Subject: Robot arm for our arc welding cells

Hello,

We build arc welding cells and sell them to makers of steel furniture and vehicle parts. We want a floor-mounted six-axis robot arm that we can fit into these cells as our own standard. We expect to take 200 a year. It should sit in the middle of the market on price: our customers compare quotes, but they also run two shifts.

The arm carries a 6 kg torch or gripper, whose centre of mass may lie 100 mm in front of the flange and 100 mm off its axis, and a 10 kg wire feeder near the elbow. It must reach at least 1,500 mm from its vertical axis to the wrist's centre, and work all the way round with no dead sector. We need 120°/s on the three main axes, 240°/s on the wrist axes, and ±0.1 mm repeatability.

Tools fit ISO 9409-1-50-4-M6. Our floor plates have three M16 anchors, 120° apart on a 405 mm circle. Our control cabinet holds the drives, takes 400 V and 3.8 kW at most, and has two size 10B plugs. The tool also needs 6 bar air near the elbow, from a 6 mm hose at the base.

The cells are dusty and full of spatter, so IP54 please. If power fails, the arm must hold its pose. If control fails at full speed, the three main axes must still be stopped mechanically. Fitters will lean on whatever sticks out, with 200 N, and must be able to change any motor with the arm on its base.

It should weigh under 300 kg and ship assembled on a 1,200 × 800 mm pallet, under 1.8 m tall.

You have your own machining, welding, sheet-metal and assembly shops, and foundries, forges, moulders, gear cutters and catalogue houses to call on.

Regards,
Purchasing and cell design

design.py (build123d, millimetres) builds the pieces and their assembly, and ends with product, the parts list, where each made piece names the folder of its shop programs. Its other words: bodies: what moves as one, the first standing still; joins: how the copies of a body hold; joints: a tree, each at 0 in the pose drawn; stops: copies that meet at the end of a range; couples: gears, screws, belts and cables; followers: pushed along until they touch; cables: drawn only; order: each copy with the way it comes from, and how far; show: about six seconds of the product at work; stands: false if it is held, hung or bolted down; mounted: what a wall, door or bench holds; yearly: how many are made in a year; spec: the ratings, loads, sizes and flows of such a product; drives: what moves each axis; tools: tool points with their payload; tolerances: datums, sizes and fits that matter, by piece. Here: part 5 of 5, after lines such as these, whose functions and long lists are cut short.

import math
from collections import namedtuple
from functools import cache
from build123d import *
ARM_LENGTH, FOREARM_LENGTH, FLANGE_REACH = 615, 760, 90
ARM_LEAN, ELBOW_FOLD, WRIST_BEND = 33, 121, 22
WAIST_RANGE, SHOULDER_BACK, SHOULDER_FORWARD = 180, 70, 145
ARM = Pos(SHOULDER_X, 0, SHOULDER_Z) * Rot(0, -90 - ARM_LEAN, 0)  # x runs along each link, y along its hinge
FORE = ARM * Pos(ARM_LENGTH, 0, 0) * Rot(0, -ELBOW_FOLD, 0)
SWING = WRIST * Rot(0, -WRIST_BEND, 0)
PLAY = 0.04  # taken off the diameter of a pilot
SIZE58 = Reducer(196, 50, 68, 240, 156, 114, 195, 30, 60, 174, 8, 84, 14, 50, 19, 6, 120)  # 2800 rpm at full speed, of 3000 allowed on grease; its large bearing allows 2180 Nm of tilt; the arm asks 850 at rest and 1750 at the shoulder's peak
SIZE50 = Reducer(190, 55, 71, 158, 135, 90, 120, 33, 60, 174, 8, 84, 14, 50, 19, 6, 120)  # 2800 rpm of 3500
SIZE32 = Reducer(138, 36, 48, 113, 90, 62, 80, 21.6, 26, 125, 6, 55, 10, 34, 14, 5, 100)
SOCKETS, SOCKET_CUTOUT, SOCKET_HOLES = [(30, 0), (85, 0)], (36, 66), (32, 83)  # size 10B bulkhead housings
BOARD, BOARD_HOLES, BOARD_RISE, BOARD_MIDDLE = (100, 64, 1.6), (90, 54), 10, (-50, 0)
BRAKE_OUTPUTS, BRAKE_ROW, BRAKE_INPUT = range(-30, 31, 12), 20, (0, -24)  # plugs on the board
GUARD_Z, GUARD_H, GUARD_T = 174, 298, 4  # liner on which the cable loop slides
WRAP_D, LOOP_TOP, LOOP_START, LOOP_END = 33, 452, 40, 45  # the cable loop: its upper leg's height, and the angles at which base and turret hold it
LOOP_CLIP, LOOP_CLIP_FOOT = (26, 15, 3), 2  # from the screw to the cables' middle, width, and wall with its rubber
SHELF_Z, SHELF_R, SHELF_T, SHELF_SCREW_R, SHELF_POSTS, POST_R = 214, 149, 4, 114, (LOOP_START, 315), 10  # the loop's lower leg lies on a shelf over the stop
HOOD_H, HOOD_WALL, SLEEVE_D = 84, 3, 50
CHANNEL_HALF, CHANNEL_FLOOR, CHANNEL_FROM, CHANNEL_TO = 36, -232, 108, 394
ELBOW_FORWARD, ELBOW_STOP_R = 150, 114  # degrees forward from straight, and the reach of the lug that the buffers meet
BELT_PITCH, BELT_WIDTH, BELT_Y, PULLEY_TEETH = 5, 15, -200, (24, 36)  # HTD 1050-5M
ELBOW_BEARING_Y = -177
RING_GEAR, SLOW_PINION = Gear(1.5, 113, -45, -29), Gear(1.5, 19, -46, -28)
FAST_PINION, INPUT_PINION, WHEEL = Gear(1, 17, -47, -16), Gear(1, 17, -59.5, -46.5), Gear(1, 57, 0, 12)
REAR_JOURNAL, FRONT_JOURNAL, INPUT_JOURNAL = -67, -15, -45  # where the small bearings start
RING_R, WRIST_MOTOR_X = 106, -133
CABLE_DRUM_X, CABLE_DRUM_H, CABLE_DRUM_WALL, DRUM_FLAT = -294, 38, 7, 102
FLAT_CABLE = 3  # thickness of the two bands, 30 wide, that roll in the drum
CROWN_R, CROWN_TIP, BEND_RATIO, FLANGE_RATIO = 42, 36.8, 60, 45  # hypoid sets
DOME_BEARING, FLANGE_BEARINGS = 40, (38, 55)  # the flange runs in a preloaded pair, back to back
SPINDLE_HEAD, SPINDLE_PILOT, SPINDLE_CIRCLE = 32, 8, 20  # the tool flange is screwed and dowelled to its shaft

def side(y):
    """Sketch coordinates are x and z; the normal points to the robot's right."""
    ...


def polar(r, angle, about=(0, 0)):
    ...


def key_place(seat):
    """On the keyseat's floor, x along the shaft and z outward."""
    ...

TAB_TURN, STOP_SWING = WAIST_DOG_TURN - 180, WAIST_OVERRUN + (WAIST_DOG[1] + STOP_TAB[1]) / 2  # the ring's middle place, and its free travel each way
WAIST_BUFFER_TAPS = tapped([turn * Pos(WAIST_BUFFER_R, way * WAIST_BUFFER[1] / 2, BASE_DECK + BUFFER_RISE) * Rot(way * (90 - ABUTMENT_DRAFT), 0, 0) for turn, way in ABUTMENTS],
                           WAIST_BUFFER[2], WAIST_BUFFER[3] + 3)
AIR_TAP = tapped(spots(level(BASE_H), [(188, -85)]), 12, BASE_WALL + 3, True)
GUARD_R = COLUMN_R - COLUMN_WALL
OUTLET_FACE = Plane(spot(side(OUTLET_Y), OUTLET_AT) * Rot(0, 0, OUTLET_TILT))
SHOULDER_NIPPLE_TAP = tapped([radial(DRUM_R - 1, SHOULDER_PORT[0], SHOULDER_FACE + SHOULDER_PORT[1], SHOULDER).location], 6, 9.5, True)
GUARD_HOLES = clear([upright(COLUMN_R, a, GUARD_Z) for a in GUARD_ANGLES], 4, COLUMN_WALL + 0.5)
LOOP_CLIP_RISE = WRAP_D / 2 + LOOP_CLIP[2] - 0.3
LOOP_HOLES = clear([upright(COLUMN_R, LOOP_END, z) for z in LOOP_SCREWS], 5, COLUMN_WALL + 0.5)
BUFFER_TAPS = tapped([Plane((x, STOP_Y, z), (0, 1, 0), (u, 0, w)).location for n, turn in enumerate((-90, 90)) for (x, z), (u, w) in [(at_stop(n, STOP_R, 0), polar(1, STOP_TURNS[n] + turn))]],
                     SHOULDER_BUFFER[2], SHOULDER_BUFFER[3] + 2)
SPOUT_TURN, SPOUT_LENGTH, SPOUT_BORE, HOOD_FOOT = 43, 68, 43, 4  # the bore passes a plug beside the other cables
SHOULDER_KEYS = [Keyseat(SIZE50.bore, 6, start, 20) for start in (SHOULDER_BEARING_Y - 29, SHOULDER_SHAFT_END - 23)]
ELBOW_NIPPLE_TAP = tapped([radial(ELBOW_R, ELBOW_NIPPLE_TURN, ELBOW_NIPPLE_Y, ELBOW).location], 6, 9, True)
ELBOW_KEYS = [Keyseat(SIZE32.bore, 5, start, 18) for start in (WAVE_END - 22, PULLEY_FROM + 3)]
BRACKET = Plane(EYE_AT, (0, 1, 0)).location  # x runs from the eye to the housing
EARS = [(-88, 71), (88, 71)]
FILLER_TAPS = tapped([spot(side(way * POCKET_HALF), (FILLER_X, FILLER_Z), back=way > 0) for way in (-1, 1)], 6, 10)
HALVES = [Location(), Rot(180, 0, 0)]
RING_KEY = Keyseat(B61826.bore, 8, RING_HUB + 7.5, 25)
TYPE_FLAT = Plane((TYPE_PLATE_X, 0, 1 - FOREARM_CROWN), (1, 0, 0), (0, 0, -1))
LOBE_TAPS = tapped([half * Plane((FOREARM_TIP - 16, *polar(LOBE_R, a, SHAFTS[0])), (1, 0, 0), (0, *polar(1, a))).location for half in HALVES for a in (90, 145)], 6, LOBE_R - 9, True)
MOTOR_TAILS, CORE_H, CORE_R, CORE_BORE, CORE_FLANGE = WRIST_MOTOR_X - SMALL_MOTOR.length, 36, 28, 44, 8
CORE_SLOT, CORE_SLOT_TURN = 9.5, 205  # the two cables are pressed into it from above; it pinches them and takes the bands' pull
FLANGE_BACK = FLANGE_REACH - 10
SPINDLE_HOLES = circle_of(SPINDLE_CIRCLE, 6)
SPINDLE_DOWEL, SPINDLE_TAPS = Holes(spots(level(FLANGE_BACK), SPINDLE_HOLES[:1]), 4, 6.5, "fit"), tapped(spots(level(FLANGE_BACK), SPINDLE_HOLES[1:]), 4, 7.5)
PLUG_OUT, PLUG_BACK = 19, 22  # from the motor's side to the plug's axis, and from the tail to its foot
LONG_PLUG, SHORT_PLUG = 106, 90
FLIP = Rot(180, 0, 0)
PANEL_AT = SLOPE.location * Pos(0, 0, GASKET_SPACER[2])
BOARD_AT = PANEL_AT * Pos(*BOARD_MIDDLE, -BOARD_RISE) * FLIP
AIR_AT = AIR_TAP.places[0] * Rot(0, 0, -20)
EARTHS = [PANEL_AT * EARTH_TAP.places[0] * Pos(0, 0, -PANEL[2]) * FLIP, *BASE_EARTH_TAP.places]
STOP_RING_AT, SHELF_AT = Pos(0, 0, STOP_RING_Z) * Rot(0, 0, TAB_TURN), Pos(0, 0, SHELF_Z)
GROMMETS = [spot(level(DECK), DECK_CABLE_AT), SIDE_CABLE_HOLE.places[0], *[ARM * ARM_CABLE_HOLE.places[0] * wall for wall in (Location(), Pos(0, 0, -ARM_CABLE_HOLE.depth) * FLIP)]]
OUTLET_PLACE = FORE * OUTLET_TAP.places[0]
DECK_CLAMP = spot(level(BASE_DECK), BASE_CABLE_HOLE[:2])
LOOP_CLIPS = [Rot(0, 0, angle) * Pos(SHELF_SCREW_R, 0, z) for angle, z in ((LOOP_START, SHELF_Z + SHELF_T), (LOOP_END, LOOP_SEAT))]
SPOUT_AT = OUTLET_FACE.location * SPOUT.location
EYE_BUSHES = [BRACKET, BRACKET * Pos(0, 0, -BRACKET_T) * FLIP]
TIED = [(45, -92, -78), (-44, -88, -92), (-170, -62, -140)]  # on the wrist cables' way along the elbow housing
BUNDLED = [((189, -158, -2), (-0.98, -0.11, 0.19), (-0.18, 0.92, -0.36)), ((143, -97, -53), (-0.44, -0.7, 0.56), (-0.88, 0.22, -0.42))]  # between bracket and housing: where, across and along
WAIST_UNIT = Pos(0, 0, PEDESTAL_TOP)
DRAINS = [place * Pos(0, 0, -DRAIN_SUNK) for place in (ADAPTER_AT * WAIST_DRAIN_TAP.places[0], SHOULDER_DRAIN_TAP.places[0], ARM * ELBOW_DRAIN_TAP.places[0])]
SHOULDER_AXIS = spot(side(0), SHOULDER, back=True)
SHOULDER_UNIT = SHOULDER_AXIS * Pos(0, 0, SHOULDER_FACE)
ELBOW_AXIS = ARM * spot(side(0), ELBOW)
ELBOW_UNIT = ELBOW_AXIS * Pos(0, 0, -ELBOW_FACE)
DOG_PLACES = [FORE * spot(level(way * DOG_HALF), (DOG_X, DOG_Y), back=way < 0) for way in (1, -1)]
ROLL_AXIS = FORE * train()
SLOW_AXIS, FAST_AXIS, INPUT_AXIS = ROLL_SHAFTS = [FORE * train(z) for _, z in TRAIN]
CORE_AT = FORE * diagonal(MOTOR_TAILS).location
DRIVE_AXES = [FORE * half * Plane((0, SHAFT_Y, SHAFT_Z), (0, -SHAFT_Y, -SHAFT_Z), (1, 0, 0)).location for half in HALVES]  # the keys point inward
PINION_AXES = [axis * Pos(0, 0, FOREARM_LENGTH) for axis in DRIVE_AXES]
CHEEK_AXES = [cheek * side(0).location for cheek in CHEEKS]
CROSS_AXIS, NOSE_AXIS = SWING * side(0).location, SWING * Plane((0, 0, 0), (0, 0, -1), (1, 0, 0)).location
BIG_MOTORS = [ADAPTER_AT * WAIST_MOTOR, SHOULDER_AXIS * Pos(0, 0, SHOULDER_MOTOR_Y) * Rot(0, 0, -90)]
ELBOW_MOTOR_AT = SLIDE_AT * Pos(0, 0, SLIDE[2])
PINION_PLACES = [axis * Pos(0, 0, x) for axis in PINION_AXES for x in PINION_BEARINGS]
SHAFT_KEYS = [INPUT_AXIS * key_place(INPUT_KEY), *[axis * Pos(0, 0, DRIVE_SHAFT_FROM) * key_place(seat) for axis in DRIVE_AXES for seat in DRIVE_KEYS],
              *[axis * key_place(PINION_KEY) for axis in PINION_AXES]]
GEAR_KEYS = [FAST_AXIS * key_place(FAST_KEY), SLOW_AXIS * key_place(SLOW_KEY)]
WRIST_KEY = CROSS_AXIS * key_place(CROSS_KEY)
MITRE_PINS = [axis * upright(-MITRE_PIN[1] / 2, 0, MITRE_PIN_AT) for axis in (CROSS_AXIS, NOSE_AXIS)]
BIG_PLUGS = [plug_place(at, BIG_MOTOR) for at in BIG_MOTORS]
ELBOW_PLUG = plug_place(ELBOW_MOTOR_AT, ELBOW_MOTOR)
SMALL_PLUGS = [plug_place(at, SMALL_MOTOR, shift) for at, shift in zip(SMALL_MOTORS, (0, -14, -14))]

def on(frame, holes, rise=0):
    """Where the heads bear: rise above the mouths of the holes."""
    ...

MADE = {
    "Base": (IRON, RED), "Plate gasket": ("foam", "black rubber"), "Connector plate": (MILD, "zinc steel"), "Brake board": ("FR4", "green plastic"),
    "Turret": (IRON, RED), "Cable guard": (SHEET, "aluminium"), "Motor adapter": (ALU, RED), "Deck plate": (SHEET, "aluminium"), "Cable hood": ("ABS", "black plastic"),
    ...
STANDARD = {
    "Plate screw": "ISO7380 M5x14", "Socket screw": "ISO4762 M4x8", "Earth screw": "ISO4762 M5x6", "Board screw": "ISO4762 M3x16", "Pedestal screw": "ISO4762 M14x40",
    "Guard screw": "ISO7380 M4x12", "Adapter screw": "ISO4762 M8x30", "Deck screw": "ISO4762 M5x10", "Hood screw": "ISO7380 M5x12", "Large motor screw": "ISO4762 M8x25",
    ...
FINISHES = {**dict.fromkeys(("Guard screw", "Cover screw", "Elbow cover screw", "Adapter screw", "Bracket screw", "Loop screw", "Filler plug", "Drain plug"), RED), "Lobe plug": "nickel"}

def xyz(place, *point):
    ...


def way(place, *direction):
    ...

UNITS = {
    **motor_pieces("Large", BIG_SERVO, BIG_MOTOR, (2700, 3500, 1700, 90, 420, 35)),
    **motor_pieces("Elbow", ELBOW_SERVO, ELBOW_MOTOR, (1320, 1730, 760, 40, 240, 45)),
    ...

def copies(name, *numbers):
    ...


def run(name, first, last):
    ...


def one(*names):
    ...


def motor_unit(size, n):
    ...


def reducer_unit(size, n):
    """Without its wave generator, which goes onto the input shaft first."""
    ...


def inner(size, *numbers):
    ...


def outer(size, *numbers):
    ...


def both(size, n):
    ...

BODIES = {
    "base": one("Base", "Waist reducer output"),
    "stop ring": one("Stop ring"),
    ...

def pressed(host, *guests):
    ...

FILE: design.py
# Bearings sit in light seats against shoulders; couplings and pulleys are keyed, and held between shoulders or by an end screw; the mitre gears sit 0.01 tight and are pinned
JOINS = [
    *pressed("Turret-1", *outer(6004, 1)), *pressed("Shoulder shaft-1", *inner(6004, 1), *run("Shoulder key", 1, 2)),
    *pressed("Upper arm-1", "Diamond pin-2", *outer(3202, 1)), *pressed("Elbow shaft-1", *inner(3202, 1), *run("Elbow key", 1, 2)),
    *pressed("Elbow housing-1", *one("Front bearing outer", "Forearm seal", "Sealing cap"), *outer(6901, 2, 4, 6), "Dowel-1", *run("Diamond pin", 3, 4)), *pressed("Gear cover-1", "Rear bearing outer-1", *outer(6901, 1, 3, 5)),
    *pressed("Slow countershaft-1", "Roll wheel-2", "Gear key-2", *inner(6901, 1, 2)), *pressed("Fast countershaft-1", "Roll wheel-1", "Gear key-1", *inner(6901, 3, 4)),
    *pressed("Input pinion-1", "Shaft key-1", *inner(6901, 5, 6)), *pressed("Forearm-1", *one("Front bearing inner", "Rear bearing inner", "Ring key"), "Dowel-2", *outer(6701, 1, 2)),
    *pressed("Drive shaft-1", *run("Shaft key", 2, 3)), *pressed("Drive shaft-2", *run("Shaft key", 4, 5)), *[[f"Snap ring-{n}", f"Drive shaft-{(n + 1) // 2}", "snap"] for n in range(1, 5)],
    *pressed("Wrist half-1", "Cheek seal-1", *outer(7001, 1, 2), *outer(6902, 1), *run("Dowel", 3, 4)), *pressed("Wrist half-2", "Cheek seal-2", *outer(7001, 3, 4), *outer(6902, 2)),
    *pressed("Bend pinion-1", "Shaft key-6", *inner(7001, 1, 2)), *pressed("Flange pinion-1", "Shaft key-7", *inner(7001, 3, 4)), *pressed("Bend crown wheel-1", *outer(6902, 3)),
    *pressed("Swing body-1", *outer(6902, 4), *outer(7004, 1, 2)), *pressed("Cross shaft-1", *one("Mitre gear", "Mitre pin", "Flange crown wheel", "Wrist key"), *inner(6902, 1, 2, 3, 4)),
    *pressed("Flange shaft-1", "Mitre gear-2", "Mitre pin-2", "Flange dowel-1", *inner(7004, 1, 2)), *pressed("Bearing retainer-1", "Flange seal-1"),
    *pressed("Pinion ring-1", "Pinion seal-1"), *pressed("Pinion ring-2", "Pinion seal-2"),
    *[[clip, host, "snap"] for clip, host in (("Circlip 42-1", "Turret-1"), ("Circlip 35-1", "Upper arm-1"))], ["Hose clip-1", "Cable hood-1", "clamp"],
    *pressed("Base-1", "Cable clamp-1", "Diamond pin-1"), *pressed("Hose bracket-1", *run("Sleeve bush", 1, 2)),
    *pressed("Turret-1", *run("Cable grommet", 1, 2), *run("Blanking plug", 1, 3)), *pressed("Upper arm-1", *run("Cable grommet", 3, 4), *run("Blanking plug", 4, 13)),
    ["Maker plate-1", "Channel cover-1", "glue"], ["Wrist plate-1", "Wrist half-1", "glue"], ["Wrist plate-2", "Wrist half-2", "glue"],
]


def hinge(name, parent, child, place, travel=None):
    """About the z of a place."""
    return {"name": name, "type": "hinge", "on": parent, "moves": child, "at": xyz(place, 0, 0, 0), "axis": way(place, 0, 0, 1), **({"range": travel} if travel else {})}


# The controller sets every range; just beyond theirs, shoulder and elbow meet buffers, and the waist, at 183 degrees, has trailed the stop ring onto one of its two
JOINTS = [
    hinge("waist", "base", "turret", WAIST_UNIT, [-WAIST_RANGE, WAIST_RANGE]),
    hinge("shoulder", "turret", "upper arm", SHOULDER_UNIT, [ARM_LEAN - SHOULDER_BACK, ARM_LEAN + SHOULDER_FORWARD]),
    hinge("elbow", "upper arm", "elbow housing", ELBOW_UNIT * FLIP, [0, ELBOW_FOLD + ELBOW_FORWARD]),
    hinge("roll", "elbow housing", "forearm", ROLL_AXIS, [-210, 210]),
    hinge("bend", "forearm", "swing body", CROSS_AXIS * FLIP, [WRIST_BEND - 123, WRIST_BEND + 123]),
    hinge("flange", "swing body", "tool flange", NOSE_AXIS * Pos(0, 0, FLANGE_BEARINGS[1]), [-360, 360]),
    hinge("waist rotor", "turret", "waist rotor", BIG_MOTORS[0]),
    hinge("shoulder rotor", "turret", "shoulder rotor", BIG_MOTORS[1]),
    hinge("elbow input", "upper arm", "elbow input", ELBOW_AXIS * Pos(0, 0, -ELBOW_BEARING_Y) * FLIP),
    hinge("elbow rotor", "upper arm", "elbow rotor", ELBOW_MOTOR_AT),
    hinge("slow countershaft", "elbow housing", "slow countershaft", SLOW_AXIS * Pos(0, 0, REAR_JOURNAL)),
    hinge("fast countershaft", "elbow housing", "fast countershaft", FAST_AXIS * Pos(0, 0, REAR_JOURNAL)),
    hinge("roll rotor", "elbow housing", "roll rotor", INPUT_AXIS * Pos(0, 0, REAR_JOURNAL)),
    hinge("bend rotor", "forearm", "bend rotor", PINION_PLACES[0]),
    hinge("cross shaft", "swing body", "cross shaft", CROSS_AXIS),
    hinge("flange rotor", "forearm", "flange rotor", PINION_PLACES[2]),
    hinge("stop ring", "base", "stop ring", STOP_RING_AT, [-STOP_SWING, STOP_SWING]),
]
FOLLOWERS = [{"joint": "stop ring", "between": one("Stop ring", "Turret"), "pushed": True}]
STOPS = [{"joint": "stop ring", "at": turn, "between": ["Stop ring-1", f"Waist buffer-{n}"]} for n, turn in ((1, STOP_SWING), (2, -STOP_SWING))]


def couple(follows, drive, ratio, follower, driver, **more):
    return {"follows": follows, "drive": drive, "ratio": ratio, "between": [follower, driver], **more}


# The teeth of the strain wave units and of the hypoid sets are left off
COUPLES = [
    couple("waist rotor", "waist", SIZE58.ratio, "Waist wave generator-1", "Waist reducer output-1", unit=True),
    couple("shoulder rotor", "shoulder", -SIZE50.ratio, "Large wave generator-1", "Large reducer output-1", unit=True),
    couple("elbow input", "elbow", -SIZE32.ratio, "Elbow wave generator-1", "Elbow reducer output-1", unit=True),
    couple("elbow rotor", "elbow input", PULLEY_TEETH[1] / PULLEY_TEETH[0], "Motor pulley-1", "Elbow pulley-1", belt="Belt-1"),
    couple("slow countershaft", "roll", -RING_GEAR.teeth / SLOW_PINION.teeth, "Slow countershaft-1", "Ring gear-1"),
    couple("fast countershaft", "slow countershaft", -WHEEL.teeth / FAST_PINION.teeth, "Fast countershaft-1", "Roll wheel-2"),
    couple("roll rotor", "fast countershaft", -WHEEL.teeth / INPUT_PINION.teeth, "Input pinion-1", "Roll wheel-1"),
    couple("bend rotor", "bend", BEND_RATIO, "Bend pinion-1", "Bend crown wheel-1", unit=True),
    couple("cross shaft", "flange", -1, "Mitre gear-1", "Mitre gear-2"),
    couple("flange rotor", "cross shaft", FLANGE_RATIO, "Flange pinion-1", "Flange crown wheel-1", unit=True),  # the bend turns this rotor too, by the same ratio
]


def drive(joint, size, n, rated, peak, speed, **more):
    return {"joint": joint, "by": [f"{size} stator-{n}", f"{size} rotor-{n}"], "rated": rated, "peak": peak, "speed": speed, "brake": True, **more}


# Motor torque x ratio x efficiency (strain wave 0.75, spur 0.9, hypoid 0.5), or what the gearing bears if that is less
DRIVES = [drive("waist", "Large", 1, 600, 1400, 140), drive("shoulder", "Large", 2, 600, 1400, 140), drive("elbow", "Elbow", 1, 175, 430, 140),
          drive("roll", "Small", 1, 60, 120, 270), drive("bend", "Small", 2, 25, 50, 300), drive("flange", "Small", 3, 15, 24, 500, **{"with": "bend"})]


def put(names, place=None, travel=0):
    """Parts that come in along the z of a place, from behind if travel is negative."""
    step = {"put": [names] if isinstance(names, str) else names}
    return {**step, "from": way(place, 0, 0, math.copysign(1, travel)), "travel": abs(travel)} if place is not None else step


def each(name, places, travel, first=1):
    return [put(f"{name}-{n}", place, travel) for n, place in enumerate(places, first)]


def built(name, steps, place, travel):
    """Built on the bench, then put in as one."""
    return [{"group": name, "steps": steps}, put(f"@{name}", place, travel)]


def ringed(size):
    return one(f"{size} bearing inner", f"{size} bearing outer")


def cheek_steps(n, pinion):
    axis, cheek = PINION_AXES[n - 1], CHEEK_AXES[n - 1]
    return [put(f"Wrist half-{n}"), put(f"Cheek seal-{n}", cheek, -40), put(f"Bearing shim-{2 * n - 1}", axis, -70),
            *built(f"pinion {n}", [put(pinion), put(both(7001, 2 * n - 1), axis, -80), put(f"Pinion spacer-{n}", axis, -70),
                                   *built(f"pinion seal {n}", [put(f"Pinion ring-{n}"), put(f"Pinion seal-{n}", axis, -20)], axis, -70), put(both(7001, 2 * n), axis, -50),
                                   put(f"Pinion nut-{n}", axis, -40), put(f"Shaft key-{5 + n}", SHAFT_KEYS[4 + n], 20)], axis, -110),
            put(f"Bearing shim-{2 * n}", axis, -50), put(f"Pinion sleeve-{n}", axis, -50), put([f"Wrist nut-{n}", f"Grease plug-{n}"], cheek, 50)]


def drive_shaft_steps(n):
    axis = DRIVE_AXES[n - 1]
    return [*built(f"drive shaft {n}", [put(f"Drive shaft-{n}"), *[put(names, axis, 240) for names in (f"Snap ring-{2 * n - 1}", both(6701, n), f"Snap ring-{2 * n}")],
                                        put(copies("Shaft key", 2 * n, 2 * n + 1), SHAFT_KEYS[2 * n], 20), put(f"Coupling-{2 * n + 1}", axis, 50)], axis, 800),
            put(f"Coupling-{2 * n}", axis, -80)]


def journal_steps(n):
    """The rear and the front bearing of a shaft of the roll drive."""
    return [put(both(6901, 2 * n - 1), ROLL_AXIS, -50), put(both(6901, 2 * n), ROLL_AXIS, 30)]


def guard_step(n, turn):
    """It goes up into the column and, beside the dog, is turned to its place."""
    return {**put(f"Cable guard-{n}", UP, -350), **({"turn": {"at": [0, 0, 0], "axis": [0, 0, 1], "angle": turn}} if turn else {})}


UP, HINGE = Location(), ARM * side(0).location  # the hinge's z points to the robot's right
PANEL_STEPS = [put("Connector plate-1"), put(run("Socket", 1, 2), PANEL_AT, 50), put(run("Socket screw", 1, 8), PANEL_AT, 50), *[put(name, BOARD_AT, 40) for name in one("Earth lug", "Earth lock washer", "Earth screw")],
               put(run("Coding pin", 1, 4), PANEL_AT, 50), put(run("Board spacer", 1, 4), BOARD_AT, 40),
               put("Brake board-1", BOARD_AT, 40), put(run("Board screw", 1, 4), BOARD_AT, 40)]
BASE_STEPS = [put("Base-1"), *[put(name, UP, -160) for name in ("Earth lug-2", "Earth lock washer-2", "Base earth screw-1")], put("Plate gasket-1", PANEL_AT, 80), put(run("Gasket spacer", 1, 6), PANEL_AT, 80),
              *built("panel", PANEL_STEPS, PANEL_AT, 100), put(run("Plate screw", 1, 6), PANEL_AT, 80), put(one("Air inlet", "Cable clamp", "Diamond pin"), UP, 60),
              *each("Waist buffer", WAIST_BUFFER_TAPS.places, 20), put("Stop ring-1", UP, 320), put("Loop shelf-1", UP, 280), put("Loop clip-1", UP, 60), put(["Shelf screw-1", *run("Shelf screw", 3, 8)], UP, 60)]
TURRET_STEPS = [put("Turret-1"), guard_step(1, 13), guard_step(3, -13), guard_step(2, 0), *each("Guard screw", GUARD_HOLES.places, 40),
                *each("Cable grommet", GROMMETS[:2], 40), put(run("Blanking plug", 1, 3), UP, 30), put(reducer_unit("Waist", 1), UP, -420), put(run("Waist screw", 1, 12), UP, 330),
                *built("loop bracket", [put("Loop bracket-1"), put("Loop clip-2", UP, 50), put("Shelf screw-2", UP, 50)], UP, -340), *each("Loop screw", LOOP_HOLES.places, 40)]
WAIST_MOTOR_STEPS = [put(motor_unit("Large", 1)), put("Motor adapter-1", UP, -60), put(run("Large motor screw", 1, 4), UP, 260),
                     *[put(name, UP, -80) for name in one("Wave spacer", "Waist wave generator", "End washer", "End screw")]]
SHOULDER_SHAFT_STEPS = [put("Shoulder shaft-1"), put(both(6004, 1), SHOULDER_AXIS, -70), put(run("Shoulder key", 1, 2), SHOULDER_AXIS * key_place(SHOULDER_KEYS[0]), 30),
                        put("Shoulder coupling-1", SHOULDER_AXIS, 60)]
ARM_STEPS = [
    put("Upper arm-1"), put(["Cable grommet-4", *run("Blanking plug", 4, 9)], HINGE, 90), put(["Cable grommet-3", "Diamond pin-2", *run("Blanking plug", 10, 13)], HINGE, -40),
    *built("elbow shaft", [put("Elbow shaft-1"), put(both(3202, 1), HINGE, 60), put(run("Elbow key", 1, 2), ELBOW_AXIS * key_place(ELBOW_KEYS[0]), 30)], HINGE, 170), put("Circlip 35-1", HINGE, 120),
    *built("elbow motor", [put(motor_unit("Elbow", 1)), put("Motor slide-1", HINGE, 50), put(run("Elbow motor screw", 1, 4), HINGE, -230),
                           *[put(name, HINGE, 50) for name in one("Motor pulley", "Retaining washer", "Retaining screw")]], HINGE, -150),
    {"put": ["Belt-1"], "in_place": "threaded"},  # pushed down the arm from the elbow's opening, its slack loop lies open round the motor's pulley as that comes in
    put("Elbow pulley-1", HINGE, 120), put("Pulley washer-1", HINGE, 100), put("Pulley screw-1", HINGE, 100),  # into the belt, with the slide forward
    put([*run("Slide washer", 1, 4), "Eccentric-1"], HINGE, -230), put([*run("Slide screw", 1, 4), "Eccentric screw-1"], HINGE, -230),
    *[put(name, HINGE, -160) for name in ("Elbow wave generator-1", "Pulley washer-2", "Pulley screw-2")], put(reducer_unit("Elbow", 1), HINGE, -160),
    put(run("Elbow screw", 1, 12), HINGE, -160), put("Long grease nipple-1", ARM * ELBOW_NIPPLE_TAP.places[0], 60), put(one("Elbow cover", "Channel cover"), HINGE, 80),
    put([*run("Elbow cover screw", 1, 3), *run("Cover screw", 5, 8), "Maker plate-1"], HINGE, 80)]
SWING_STEPS = [
    put("Swing body-1"), put(both(6902, 4), CROSS_AXIS, -40),
    *built("cross shaft", [put("Cross shaft-1"), put("Mitre gear-1", CROSS_AXIS, 60), put("Mitre pin-1", MITRE_PINS[0], 30), put("Gear shim-1", CROSS_AXIS, 30)], CROSS_AXIS, 110),
    *built("bend crown", [put("Bend crown wheel-1"), put(both(6902, 3), CROSS_AXIS, 30)], CROSS_AXIS, 50), put(run("Crown screw", 1, 6), CROSS_AXIS, 40),
    put("Support washer-1", CROSS_AXIS, 30), put(both(6902, 1), CROSS_AXIS, 30), put("Gear shim-2", CROSS_AXIS, -30), put("Wrist key-1", WRIST_KEY, 20),
    put("Flange crown wheel-1", CROSS_AXIS, -50), put(both(6902, 2), CROSS_AXIS, -30),
    *built("flange shaft", [put("Flange shaft-1"), put(both(7004, 2), NOSE_AXIS, -70), put(one("Distance ring", "Inner distance ring"), NOSE_AXIS, -60), put(both(7004, 1), NOSE_AXIS, -50),
                            *[put(name, NOSE_AXIS, -40) for name in ("Spindle nut-1", "Flange shim-1", "Mitre gear-2")], put("Mitre pin-2", MITRE_PINS[1], 30), put("Flange dowel-1", NOSE_AXIS, 30)], NOSE_AXIS, 100),
    put("Flange shim-2", NOSE_AXIS, 40), *built("retainer", [put("Bearing retainer-1"), put("Flange seal-1", NOSE_AXIS, 20)], NOSE_AXIS, 40), put(run("Retainer screw", 1, 4), NOSE_AXIS, 40),
    put("Tool flange-1", NOSE_AXIS, 40), put(run("Flange screw", 1, 5), NOSE_AXIS, 40)]
WRIST_STEPS = [
    *built("swing", SWING_STEPS, None, 0), *built("right cheek", cheek_steps(1, "Bend pinion-1"), CHEEK_AXES[0], 90), put(run("Dowel", 3, 4), CHEEK_AXES[1], 80),
    *built("left cheek", cheek_steps(2, "Flange pinion-1"), CHEEK_AXES[1], 90), *each("Cross screw", CHEEK_AXES, 90), *each("Wrist plate", CHEEK_AXES, 30), *each("Bearing shim", CHEEK_AXES, 40, 5),
    *each("Wrist cap", CHEEK_AXES, 40), put(run("Cap screw", 1, 6), CHEEK_AXES[0], 20), put(run("Cap screw", 7, 12), CHEEK_AXES[1], 20)]
# Each shaft gets its wheel and both bearings on the press. The three are laid in mesh and go in together, since no bearing passes a neighbour's wheel;
# housing and cover are warmed to 80 C, which opens their seats by 0.03, so that no force goes through the balls
GEAR_STEPS = [
    *built("slow countershaft", [put("Slow countershaft-1"), put("Gear key-2", GEAR_KEYS[1], 30), put("Roll wheel-2", ROLL_AXIS, 40), *journal_steps(1)], None, 0),
    *built("fast countershaft", [put("Fast countershaft-1"), put("Gear key-1", GEAR_KEYS[0], 30), put("Roll wheel-1", ROLL_AXIS, -40), *journal_steps(2)], FORE, -60),
    *built("input pinion", [put("Input pinion-1"), *journal_steps(3), put("Shaft key-1", SHAFT_KEYS[0], 20)], FORE, -60)]
ROLL_STEPS = [
    put(ringed("Front"), ROLL_AXIS, 80), put("Forearm seal-1", ROLL_AXIS, 80), *built("roll gears", GEAR_STEPS, ROLL_AXIS, -200),
    *built("forearm", [put("Forearm-1"), put("Ring key-1", ROLL_AXIS * key_place(RING_KEY), 30), put("Dowel-2", ROLL_AXIS, -30), put("Type plate-1", FORE * TYPE_FLAT.location, 30),
                       put(run("Small screw", 1, 2), FORE * TYPE_FLAT.location, 30), *each("Lobe plug", on(FORE, LOBE_TAPS), 30)], ROLL_AXIS, 260),
    put("Setting gear-1", ROLL_AXIS, -200), put("Ring gear-1", ROLL_AXIS, -200), put(["Roll shim-1", "Dowel-1", "Diamond pin-4"], ROLL_AXIS, -200),
    *built("gear cover", [put("Gear cover-1"), put(ringed("Rear"), ROLL_AXIS, -70), *each("Filler plug", on(FORE, FILLER_TAPS), 20)], ROLL_AXIS, -200),
    put([*run("Gear cover screw", 1, 5), *run("Gear box screw", 1, 2), "Coupling-1"], ROLL_AXIS, -200), put("Motor ring-1", ROLL_AXIS, -200), put(run("Ring screw", 1, 6), ROLL_AXIS, -200),
    put("Sealing cap-1", HINGE, -60), put("Accessory plate-1", HINGE, -60), put(run("Accessory screw", 1, 4), HINGE, -60)]  # the side opening is closed once the setting gear is set and clamped
ORDER = [
    *BASE_STEPS, *built("turret", TURRET_STEPS, UP, 400), put(run("Pedestal screw", 1, 8), UP, -520), *built("waist motor", WAIST_MOTOR_STEPS, UP, 330), put(run("Adapter screw", 1, 6), UP, 330),
    put(one("Deck plate", "Grease nipple"), UP, 330), put(run("Deck screw", 1, 2), UP, 330), put("Cable hood-1", HINGE, 80), put(run("Hood screw", 1, 3), HINGE, 110), put("Hose clip-1", SPOUT_AT, 30),
    *built("shoulder shaft", SHOULDER_SHAFT_STEPS, HINGE, 260), put("Circlip 42-1", HINGE, 200),
    *[put(name, HINGE, 200) for name in ("Large wave generator-1", "End washer-2", "End screw-2")],
    put(motor_unit("Large", 2), HINGE, -130), put(run("Large motor screw", 5, 8), HINGE, -240), put(reducer_unit("Large", 1), HINGE, 200), put(run("Shoulder screw", 1, 12), HINGE, 200),
    put("Flush grease nipple-1", SHOULDER_NIPPLE_TAP.places[0], 50), *each("Shoulder buffer", BUFFER_TAPS.places, 40),
    *built("upper arm", ARM_STEPS, HINGE, 300), put(run("Hub washer", 1, 8), HINGE, 230), put(run("Hub screw", 1, 8), HINGE, 230), put("Hub cover-1", HINGE, 120), put(run("Cover screw", 1, 4), HINGE, 120),
    {"group": "elbow housing", "steps": [put("Elbow housing-1"), put(["Hose bracket-1", "Diamond pin-3"], HINGE, 60), put(run("Bracket screw", 1, 2), HINGE, 240), *each("Sleeve bush", EYE_BUSHES, 20),
                                         *each("Elbow buffer", DOG_PLACES, 18), put("Air outlet-1", OUTLET_PLACE, 120)]},
    {"put": ["@elbow housing"], "path": [[0, 12, 0], [-400, 0, 0]]}, put(run("Housing washer", 1, 8), HINGE, -260), put(run("Housing screw", 1, 8), HINGE, -260),
    *ROLL_STEPS, *drive_shaft_steps(1), *drive_shaft_steps(2), *built("wrist", WRIST_STEPS, ROLL_AXIS, 60),
    *[{"put": [f"Wrist bolt-{n}"], "path": [way(FORE, -36, 0, 0), way(FORE * half, 0, -40, 0)]} for n, half in enumerate(HALVES, 1)],
    *[put(motor_unit("Small", n), ROLL_AXIS, -220) for n in (1, 2, 3)], put(run("Small motor screw", 1, 12), ROLL_AXIS, -220),
    put("Cable core-1", ROLL_AXIS, -60), put(run("Core screw", 1, 4), ROLL_AXIS, -70),
    *built("cable drum", [put("Cable drum-1"), put("Cable guide-1", FORE, -60), put(run("Guide screw", 3, 4), FORE, -130)], ROLL_AXIS, -160), put(run("Guide screw", 1, 2), ROLL_AXIS, -80),
    put("Drum lid-1", ROLL_AXIS, -30), put(run("Small screw", 3, 6), ROLL_AXIS, -30), *each("Drain plug", DRAINS, 260), {"put": [*run("Long cable tie", 1, 3), *run("Cable tie", 1, 2)], "in_place": "tied"},
]


def leg(body, place, *points):
    return [(body, (place * Pos(*p)).position) for p in points]


def headings(way_points):
    points = [p for _, p in way_points]
    legs = [(b - a).normalized() for a, b in zip(points, points[1:])]
    return [(a + b).normalized() for a, b in zip([legs[0], *legs], [*legs, legs[-1]])]


def lay(way_points, lane, beside=(0, 1, 0)):
    """In a bundle, a cable keeps to its lane beside the middle."""
    through, beside = [], Vector(beside)
    for (body, point), along in zip(way_points, headings(way_points)):
        beside = (beside - along * beside.dot(along)).normalized()
        through.append((body, point + beside * lane[0] + along.cross(beside) * lane[1]))
    return through


def cable(d, *legs, finish="#303032 plastic"):
    way_points = [p for part in legs for p in part]
    return {"d": d, "finish": finish, "through": [[body, [round(v, 1) for v in point], [round(v, 3) for v in along]] for (body, point), along in zip(way_points, headings(way_points))]}


def from_socket(n, across_insert):
    y = SOCKETS[n][0]
    return leg("base", PANEL_AT, (y, across_insert, -18), (y, across_insert, -30)) + leg("base", UP, (165, 0.7 * y - 10, 46 + across_insert))


def into_plug(body, at, *before, length=LONG_PLUG):
    return leg(body, at, *[(x, y - PLUG_OUT, z - length) for x, y, z in (*before, (0, 0, -6), (0, 0, 0))])


def in_column(body, *points):
    return leg(body, UP, *[(*polar(r, angle), z) for r, angle, z in points])


# Between its two clips the waist loop turns back on itself, so that it rolls round the pedestal, on the shelf and along the liner, as the turret turns; it is long enough for 196 degrees each way.
# Its six cables lie round the air hose in a spiral wrap. The bend's radius is 102: three times the wrap's diameter, and ten times a cable's
LOOP_R, LOOP_LOW, LOOP_BEND = GUARD_R - GUARD_T - WRAP_D / 2, SHELF_Z + SHELF_T + WRAP_D / 2, 152
HALF_BEND = [(0, 0), (14.3, 4.6), (27.5, 18.6), (38.5, 42), (45.8, 73.1)]  # degrees round the column, and rise
WRAPPED = [*leg("base", LOOP_CLIPS[0], *[(LOOP_CLIP[0], y, LOOP_CLIP_RISE) for y in (-8, 8)]),
           *in_column("base", (LOOP_R - 1.5, LOOP_START + 24, LOOP_LOW + 1), *[(LOOP_R, LOOP_BEND - a, LOOP_LOW) for a in (66, 44, 22)], *[(LOOP_R, LOOP_BEND + a, LOOP_LOW + z) for a, z in HALF_BEND]),
           *in_column("turret", (LOOP_R, LOOP_BEND + 48.3, (LOOP_LOW + LOOP_TOP) / 2), *[(LOOP_R, LOOP_BEND + a, LOOP_TOP - z) for a, z in HALF_BEND[::-1]],
                      *[(LOOP_R, LOOP_BEND - a, LOOP_TOP) for a in (21, 42, 63)], (LOOP_R - 1.5, LOOP_END + 23, LOOP_TOP)),
           *leg("turret", LOOP_CLIPS[1], *[(LOOP_CLIP[0], y, LOOP_CLIP_RISE) for y in (8, -8)])]
WAIST_LOOP = [*leg("base", DECK_CLAMP, (2, 0, -70), (0, 0, -25), (0, 0, 10)), *in_column("base", (126, 1.5, 198), (128, 9, 222), (133, 22, 235)), *WRAPPED]
TO_HOOD = [*in_column("turret", (141, 27, 453), (143, 11, 463), (146, -4, 485), (150, -14, 509)), *leg("turret", UP, (152, -50, 531), (159, -66, 553)),
           *leg("turret", OUTLET_FACE.location, (0, 0, -85), (0, 0, -40), (0, 0, 5), (8, 4, 42)), *leg("turret", SPOUT_AT, (0, 0, 28), (0, 0, SPOUT_LENGTH))]
TO_CHANNEL = [*leg("turret", UP, (208, -249, 663), (266, -253, 691)), *leg("upper arm", ARM, (42, -262, -11), (CHANNEL_FROM, -272, 0), (200, -272, 0))]
TO_EYE = [*leg("upper arm", ARM, (300, -272, 0), (CHANNEL_TO, -272, 0), (480, -276, -2)), *leg("elbow housing", UP, (-14, -272, 1188), (-58, -292, 1210), (-95, -301, 1170)),
          *leg("elbow housing", BRACKET, (0, 0, 20), (0, 0, -20))]
HARNESS = WAIST_LOOP + TO_HOOD + TO_CHANNEL + TO_EYE
UP_THE_HOUSING = leg("elbow housing", FORE, (188, -262, 26), (194, -208, 10), BUNDLED[0][0], (176, -114, -27), BUNDLED[1][0], TIED[0])
TO_DRUM = leg("elbow housing", FORE, TIED[1], (-110, -74, -112), TIED[2], (-225, -58, -156), (-276, -59, -148), (-302, -46, -146), (-312, -18, -143), (-313, 8, -128), (-313, 14, -100))
FOREARM_TOP, ROUND_THE_HOUSING = way(FORE, 0, 0, 1), way(FORE, 0, -1, 1)
LANES = [*[polar(10, angle) for angle in (180, -60, 120, -120, 0, 60)], (0, 0)]


def tied(offset):
    """Side by side along the elbow housing, as the ties hold them."""
    return lay((UP_THE_HOUSING + TO_DRUM[:len(TIED)])[::-1], (offset, 0), ROUND_THE_HOUSING)[::-1]


def wrist_cable(n):
    """Round up to the drum. In it, moulded on, a flat band along the wall, back on itself at ten times its thickness and round the core, so that it rolls as the forearm turns.
    Round again through the core's slot and between the two motors to the plug."""
    layer, middle, turn, lift = 16 + 13 * n, 24, 15, (n + 0.5) * FLAT_CABLE + 0.1
    outer, inner = RING_R - CABLE_DRUM_WALL - lift, CORE_R + lift
    entry, window = leg("elbow housing", CORE_AT, (*polar(82, 217), layer), (*polar(84, 197), layer)), leg("forearm", CORE_AT, (*polar(CORE_R + 3, CORE_SLOT_TURN), layer))
    wall = [polar(r, a) for r, a in ((91, 174), *[(outer, a) for a in (150, 120, 85, 50, turn)])]
    back = [polar((outer - inner) / 2, turn - a, polar((outer + inner) / 2, turn)) for a in (45, 90, 135)]
    hub = [polar(inner, a) for a in (turn, 55, 100, 140, 180)]
    down = [(*polar(r, CORE_SLOT_TURN), layer) for r in (CORE_R - 3, CORE_R - 9)] + [[(-6, -4, 11), (1, 0, -4), (0, 5, -28), (0, -6, -70)], [(-5, -2, 25), (1.5, 7, 14), (0, 15, -4), (0, 19, -45)]][n]
    return [cable(10, from_socket(1, 11 * n), lay(HARNESS, LANES[n]), tied(11 * n - 5.5), lay(TO_DRUM[3:], (11 * n - 5.5, 0), FOREARM_TOP), entry),
            cable(FLAT_CABLE, entry[1:], leg("elbow housing", CORE_AT, *[(*p, middle) for p in wall]), leg("forearm", CORE_AT, *[(*p, middle) for p in back + hub]), window),
            cable(10, window, leg("forearm", CORE_AT, *down), leg("forearm", CORE_AT * Rot(0, 0, 180 * n), (0, -20, -112), (3, -48, -140)), into_plug("forearm", SMALL_PLUGS[1 + n], (-14, 0, -18)))]

# The cabinet supplies everything through the two sockets in the base.
#   Motors: three phases and earth from the six drive channels, 400 V; rated and peak 3.7 and 9 A on axes 1 and 2, 1.7 and 5 A on axis 3, 1.3 and 4 A on axes 4 to 6; 1 mm2, 16 A contacts.
#   Brakes: 24 V DC, 3.4 A in all, from the cabinet's brake contactor. Each drive channel switches its own brake's return, and a held button in the cabinet frees one axis alone without drive power.
#     The 24 V line and the six returns come through Socket-2 to the brake board, which has a 5 A fuse and, across each coil, a diode with a 33 V Zener, so that the brake closes in about 20 ms.
#   Resolvers and winding sensors: 7 V 10 kHz from each drive channel, in screened pairs of the same cable. Each axis is zeroed with a gauge across its two seats.
#   Axes 1 to 3 end on Socket-1, axes 4 to 6 on Socket-2. The stop buttons on cabinet and pendant open the brake contactor at once, and drop the drives' contactors as the brakes close.
#   Earth goes from Socket-1 to a screw in the base and to one in the connector plate.
#   Each motor cable's earth core bonds its motor's case, and so the link that carries it; the cores of a motor cable are drawn as one
CABLES = [
    cable(10, from_socket(0, -11), lay(WAIST_LOOP, LANES[4]), in_column("turret", (143, 33, 459), (146, 24, 469), (146, 20.6, 490), (144, 24, 511), (140, 33, 520), (138, 60, 514), (139, 88, 503), (138, 118, 496), (138, 134, 503)),
          leg("turret", GROMMETS[0], (0, 0, -22), (0, 0, 8)), leg("turret", UP, (-77, 69, 596)), into_plug("turret", BIG_PLUGS[0])),
    cable(10, from_socket(0, 0), lay(WAIST_LOOP, LANES[5]), in_column("turret", (132, 28, 459), (133, 17, 472), (141, 13, 497)), leg("turret", UP, (150, 44, 522), (172, 58, 552), (200, 78, 570)),
          leg("turret", GROMMETS[1], (0, 0, -14), (0, 0, 8)), leg("turret", UP, (207, 146, 588), (204, 147, 620), (203, 134, 650), (203, 124, 679), (203, 131, 701)), into_plug("turret", BIG_PLUGS[1])),
    cable(10, from_socket(0, 11), lay(WAIST_LOOP + TO_HOOD + TO_CHANNEL, LANES[2]), leg("upper arm", ARM, (255, -270, 0), (283, -259, 0), (290, -238, 0), (290, -220, 0), (290, -150, 0), (290, -132, 0), (280, -109, 16), (252, -108, 50),
          (220, -126, 76), (195, -137, 80), (174, -131, 70)), into_plug("upper arm", ELBOW_PLUG, length=SHORT_PLUG)),
    cable(10, from_socket(1, -11), lay(HARNESS, LANES[3]), tied(-16.5)[:len(UP_THE_HOUSING)], leg("elbow housing", FORE, (14, -72, -96), (2, -48, -106), (5, -15, -113), (5, 22, -110), (-6, 52, -104), (-45, 62, -114), (-85, 63, -146), (-118, 63, -169)),
          into_plug("elbow housing", SMALL_PLUGS[0])),
    *wrist_cable(0), *wrist_cable(1),
    cable(WRAP_D, WRAPPED, finish="#262628 plastic"),  # polyamide spiral wrap round the waist loop
    cable(SLEEVE_D, leg("turret", SPOUT_AT, (0, 0, SPOUT_LENGTH - 2)), TO_CHANNEL, TO_EYE, finish="#262628 plastic"),  # protective sleeve, free to slide in the arm's channel
    cable(6, leg("base", AIR_TAP.places[0], (0, 0, -10), (0, 0, -25)), leg("base", UP, (165, -55, 82)), lay(HARNESS, LANES[6]),
          leg("elbow housing", FORE, (190, -262, 62), (224, -225, 76), (222, -180, 72), (186, -135, 72), (140, -88, 80), (80, *EARS[0]), (25, *EARS[0]), (-60, -74, 88), (-122, -52, 105), (-128, 0, 118),
              (-122, 52, 105), (-60, 74, 88), (10, *EARS[1]), (35, *EARS[1])), finish="#1f3f8f plastic"),  # air for the tool
    cable(6, leg("base", PANEL_AT, (SOCKETS[1][0], 23, -18), (SOCKETS[1][0] - 10, 28, -40), (30, 30, -54), (-26, 26, -54)), leg("base", BOARD_AT, (*BRAKE_INPUT, 24), (*BRAKE_INPUT, BOARD[2]))),  # seven cores to the brake board
    *[cable(3, leg("base", BOARD_AT, (x, BRAKE_ROW, BOARD[2]), (x, BRAKE_ROW, 24), (x + 16, BRAKE_ROW, 36 + k)),
            leg("base", PANEL_AT, (y - 26, v - 4, -42 - k), (y - 13, v, -32), (y - 11, v, -18))) for k, x in enumerate(BRAKE_OUTPUTS) for y, v in [(SOCKETS[k // 3][0], 11 * (k % 3 - 1))]],  # brake pairs, joined to the motor cables behind the sockets
    cable(3, leg("base", PANEL_AT, (SOCKETS[0][0], -24, -18), (SOCKETS[0][0] - 4, -30, -30), (6, -38, -26)), leg("base", EARTHS[0], (30, 0, 5), (18, 0, 2.8)), finish="#9ab520 plastic"),  # protective earth
    cable(3, leg("base", PANEL_AT, (SOCKETS[0][0], 24, -18), (SOCKETS[0][0] + 2, 24, -34)), leg("base", UP, (168, 62, 100)), leg("base", EARTHS[1], (40, 0, 18), (27, 0, 5), (18, 0, 2.8)), finish="#9ab520 plastic"),
]


def dowel_band(pilot, way):
    """The tool flange's dowel is round, so both its holes are reamed in jigs that centre on the pilot; way: the side of the joint face on which the hole lies."""
    register, dowel, zone = [pilot / 2, 0, FLANGE_BACK + 2], [*SPINDLE_HOLES[0], FLANGE_BACK + 2 * way], 0.02
    return {"datums": [[SPINDLE_HEAD / 2 - 2, 0, FLANGE_BACK], register],
            "features": [{"at": register, "position": zone}, {"at": dowel, "d": SPINDLE_DOWEL.d, "size": "H7", "position": zone}]}


product = {
    "name": "Reis six-axis robot arm",
    "yearly": 200,
    "pieces": {**{name: {"folder": name.lower().replace(" ", "_"), "material": material, "finish": finish} for name, (material, finish) in MADE.items()},
               **{name: {"bought": size, **({"finish": FINISHES[name]} if name in FINISHES else {})} for name, size in STANDARD.items()}, **UNITS},
    "bodies": BODIES, "joins": JOINS, "joints": JOINTS, "followers": FOLLOWERS, "stops": STOPS, "couples": COUPLES, "drives": DRIVES, "cables": CABLES, "order": ORDER,
    "tools": [{"on": "Tool flange-1", "at": xyz(SWING, FLANGE_REACH, 0, 0), "payload_kg": 6}],
    "tolerances": {"Flange shaft": dowel_band(SPINDLE_PILOT - PLAY, -1), "Tool flange": dowel_band(SPINDLE_PILOT, 1)},
    "stands": False, "mounted": ["Base-1"],
    "show": [
        {"move": {"shoulder": 40, "elbow": 150, "bend": WRIST_BEND}, "seconds": 1.3},
        {"move": {"waist": -55, "shoulder": 62, "elbow": 212, "roll": 45, "bend": 75}, "seconds": 0.9},
        {"move": {"waist": 45, "shoulder": 72, "elbow": 198, "roll": -45, "bend": 90, "flange": 360}, "seconds": 1.8},
        {"move": {"waist": 0, "shoulder": 40, "elbow": 150, "roll": 90, "bend": -40, "flange": 0}, "seconds": 1},
        {"move": {"shoulder": 0, "elbow": 0, "roll": 0, "bend": 0}, "seconds": 1.3}],
    "spec": {"grams": 210000, "volts": 400, "watts": 3800, "mates": [["Tool flange-1", "PCD 50"]],
             "flows": [{"of": "air", "bar": 6, "in": xyz(AIR_AT, 29, 0, 34), "out": xyz(AIR_AT, 0, 0, -8), "bore": 3.5}],  # it goes on through the blue hose to the outlet
             "loads": [{"on": name, "newtons": newtons, "way": [0, 0, -1]}  # payload, extra load on the arm, and a hand that leans on what stands out
                       for name, newtons in (("Tool flange-1", 60), ("Elbow housing-1", 100), ("Cable drum-1", 200), ("Hose bracket-1", 200), ("Cable hood-1", 200))]},
}
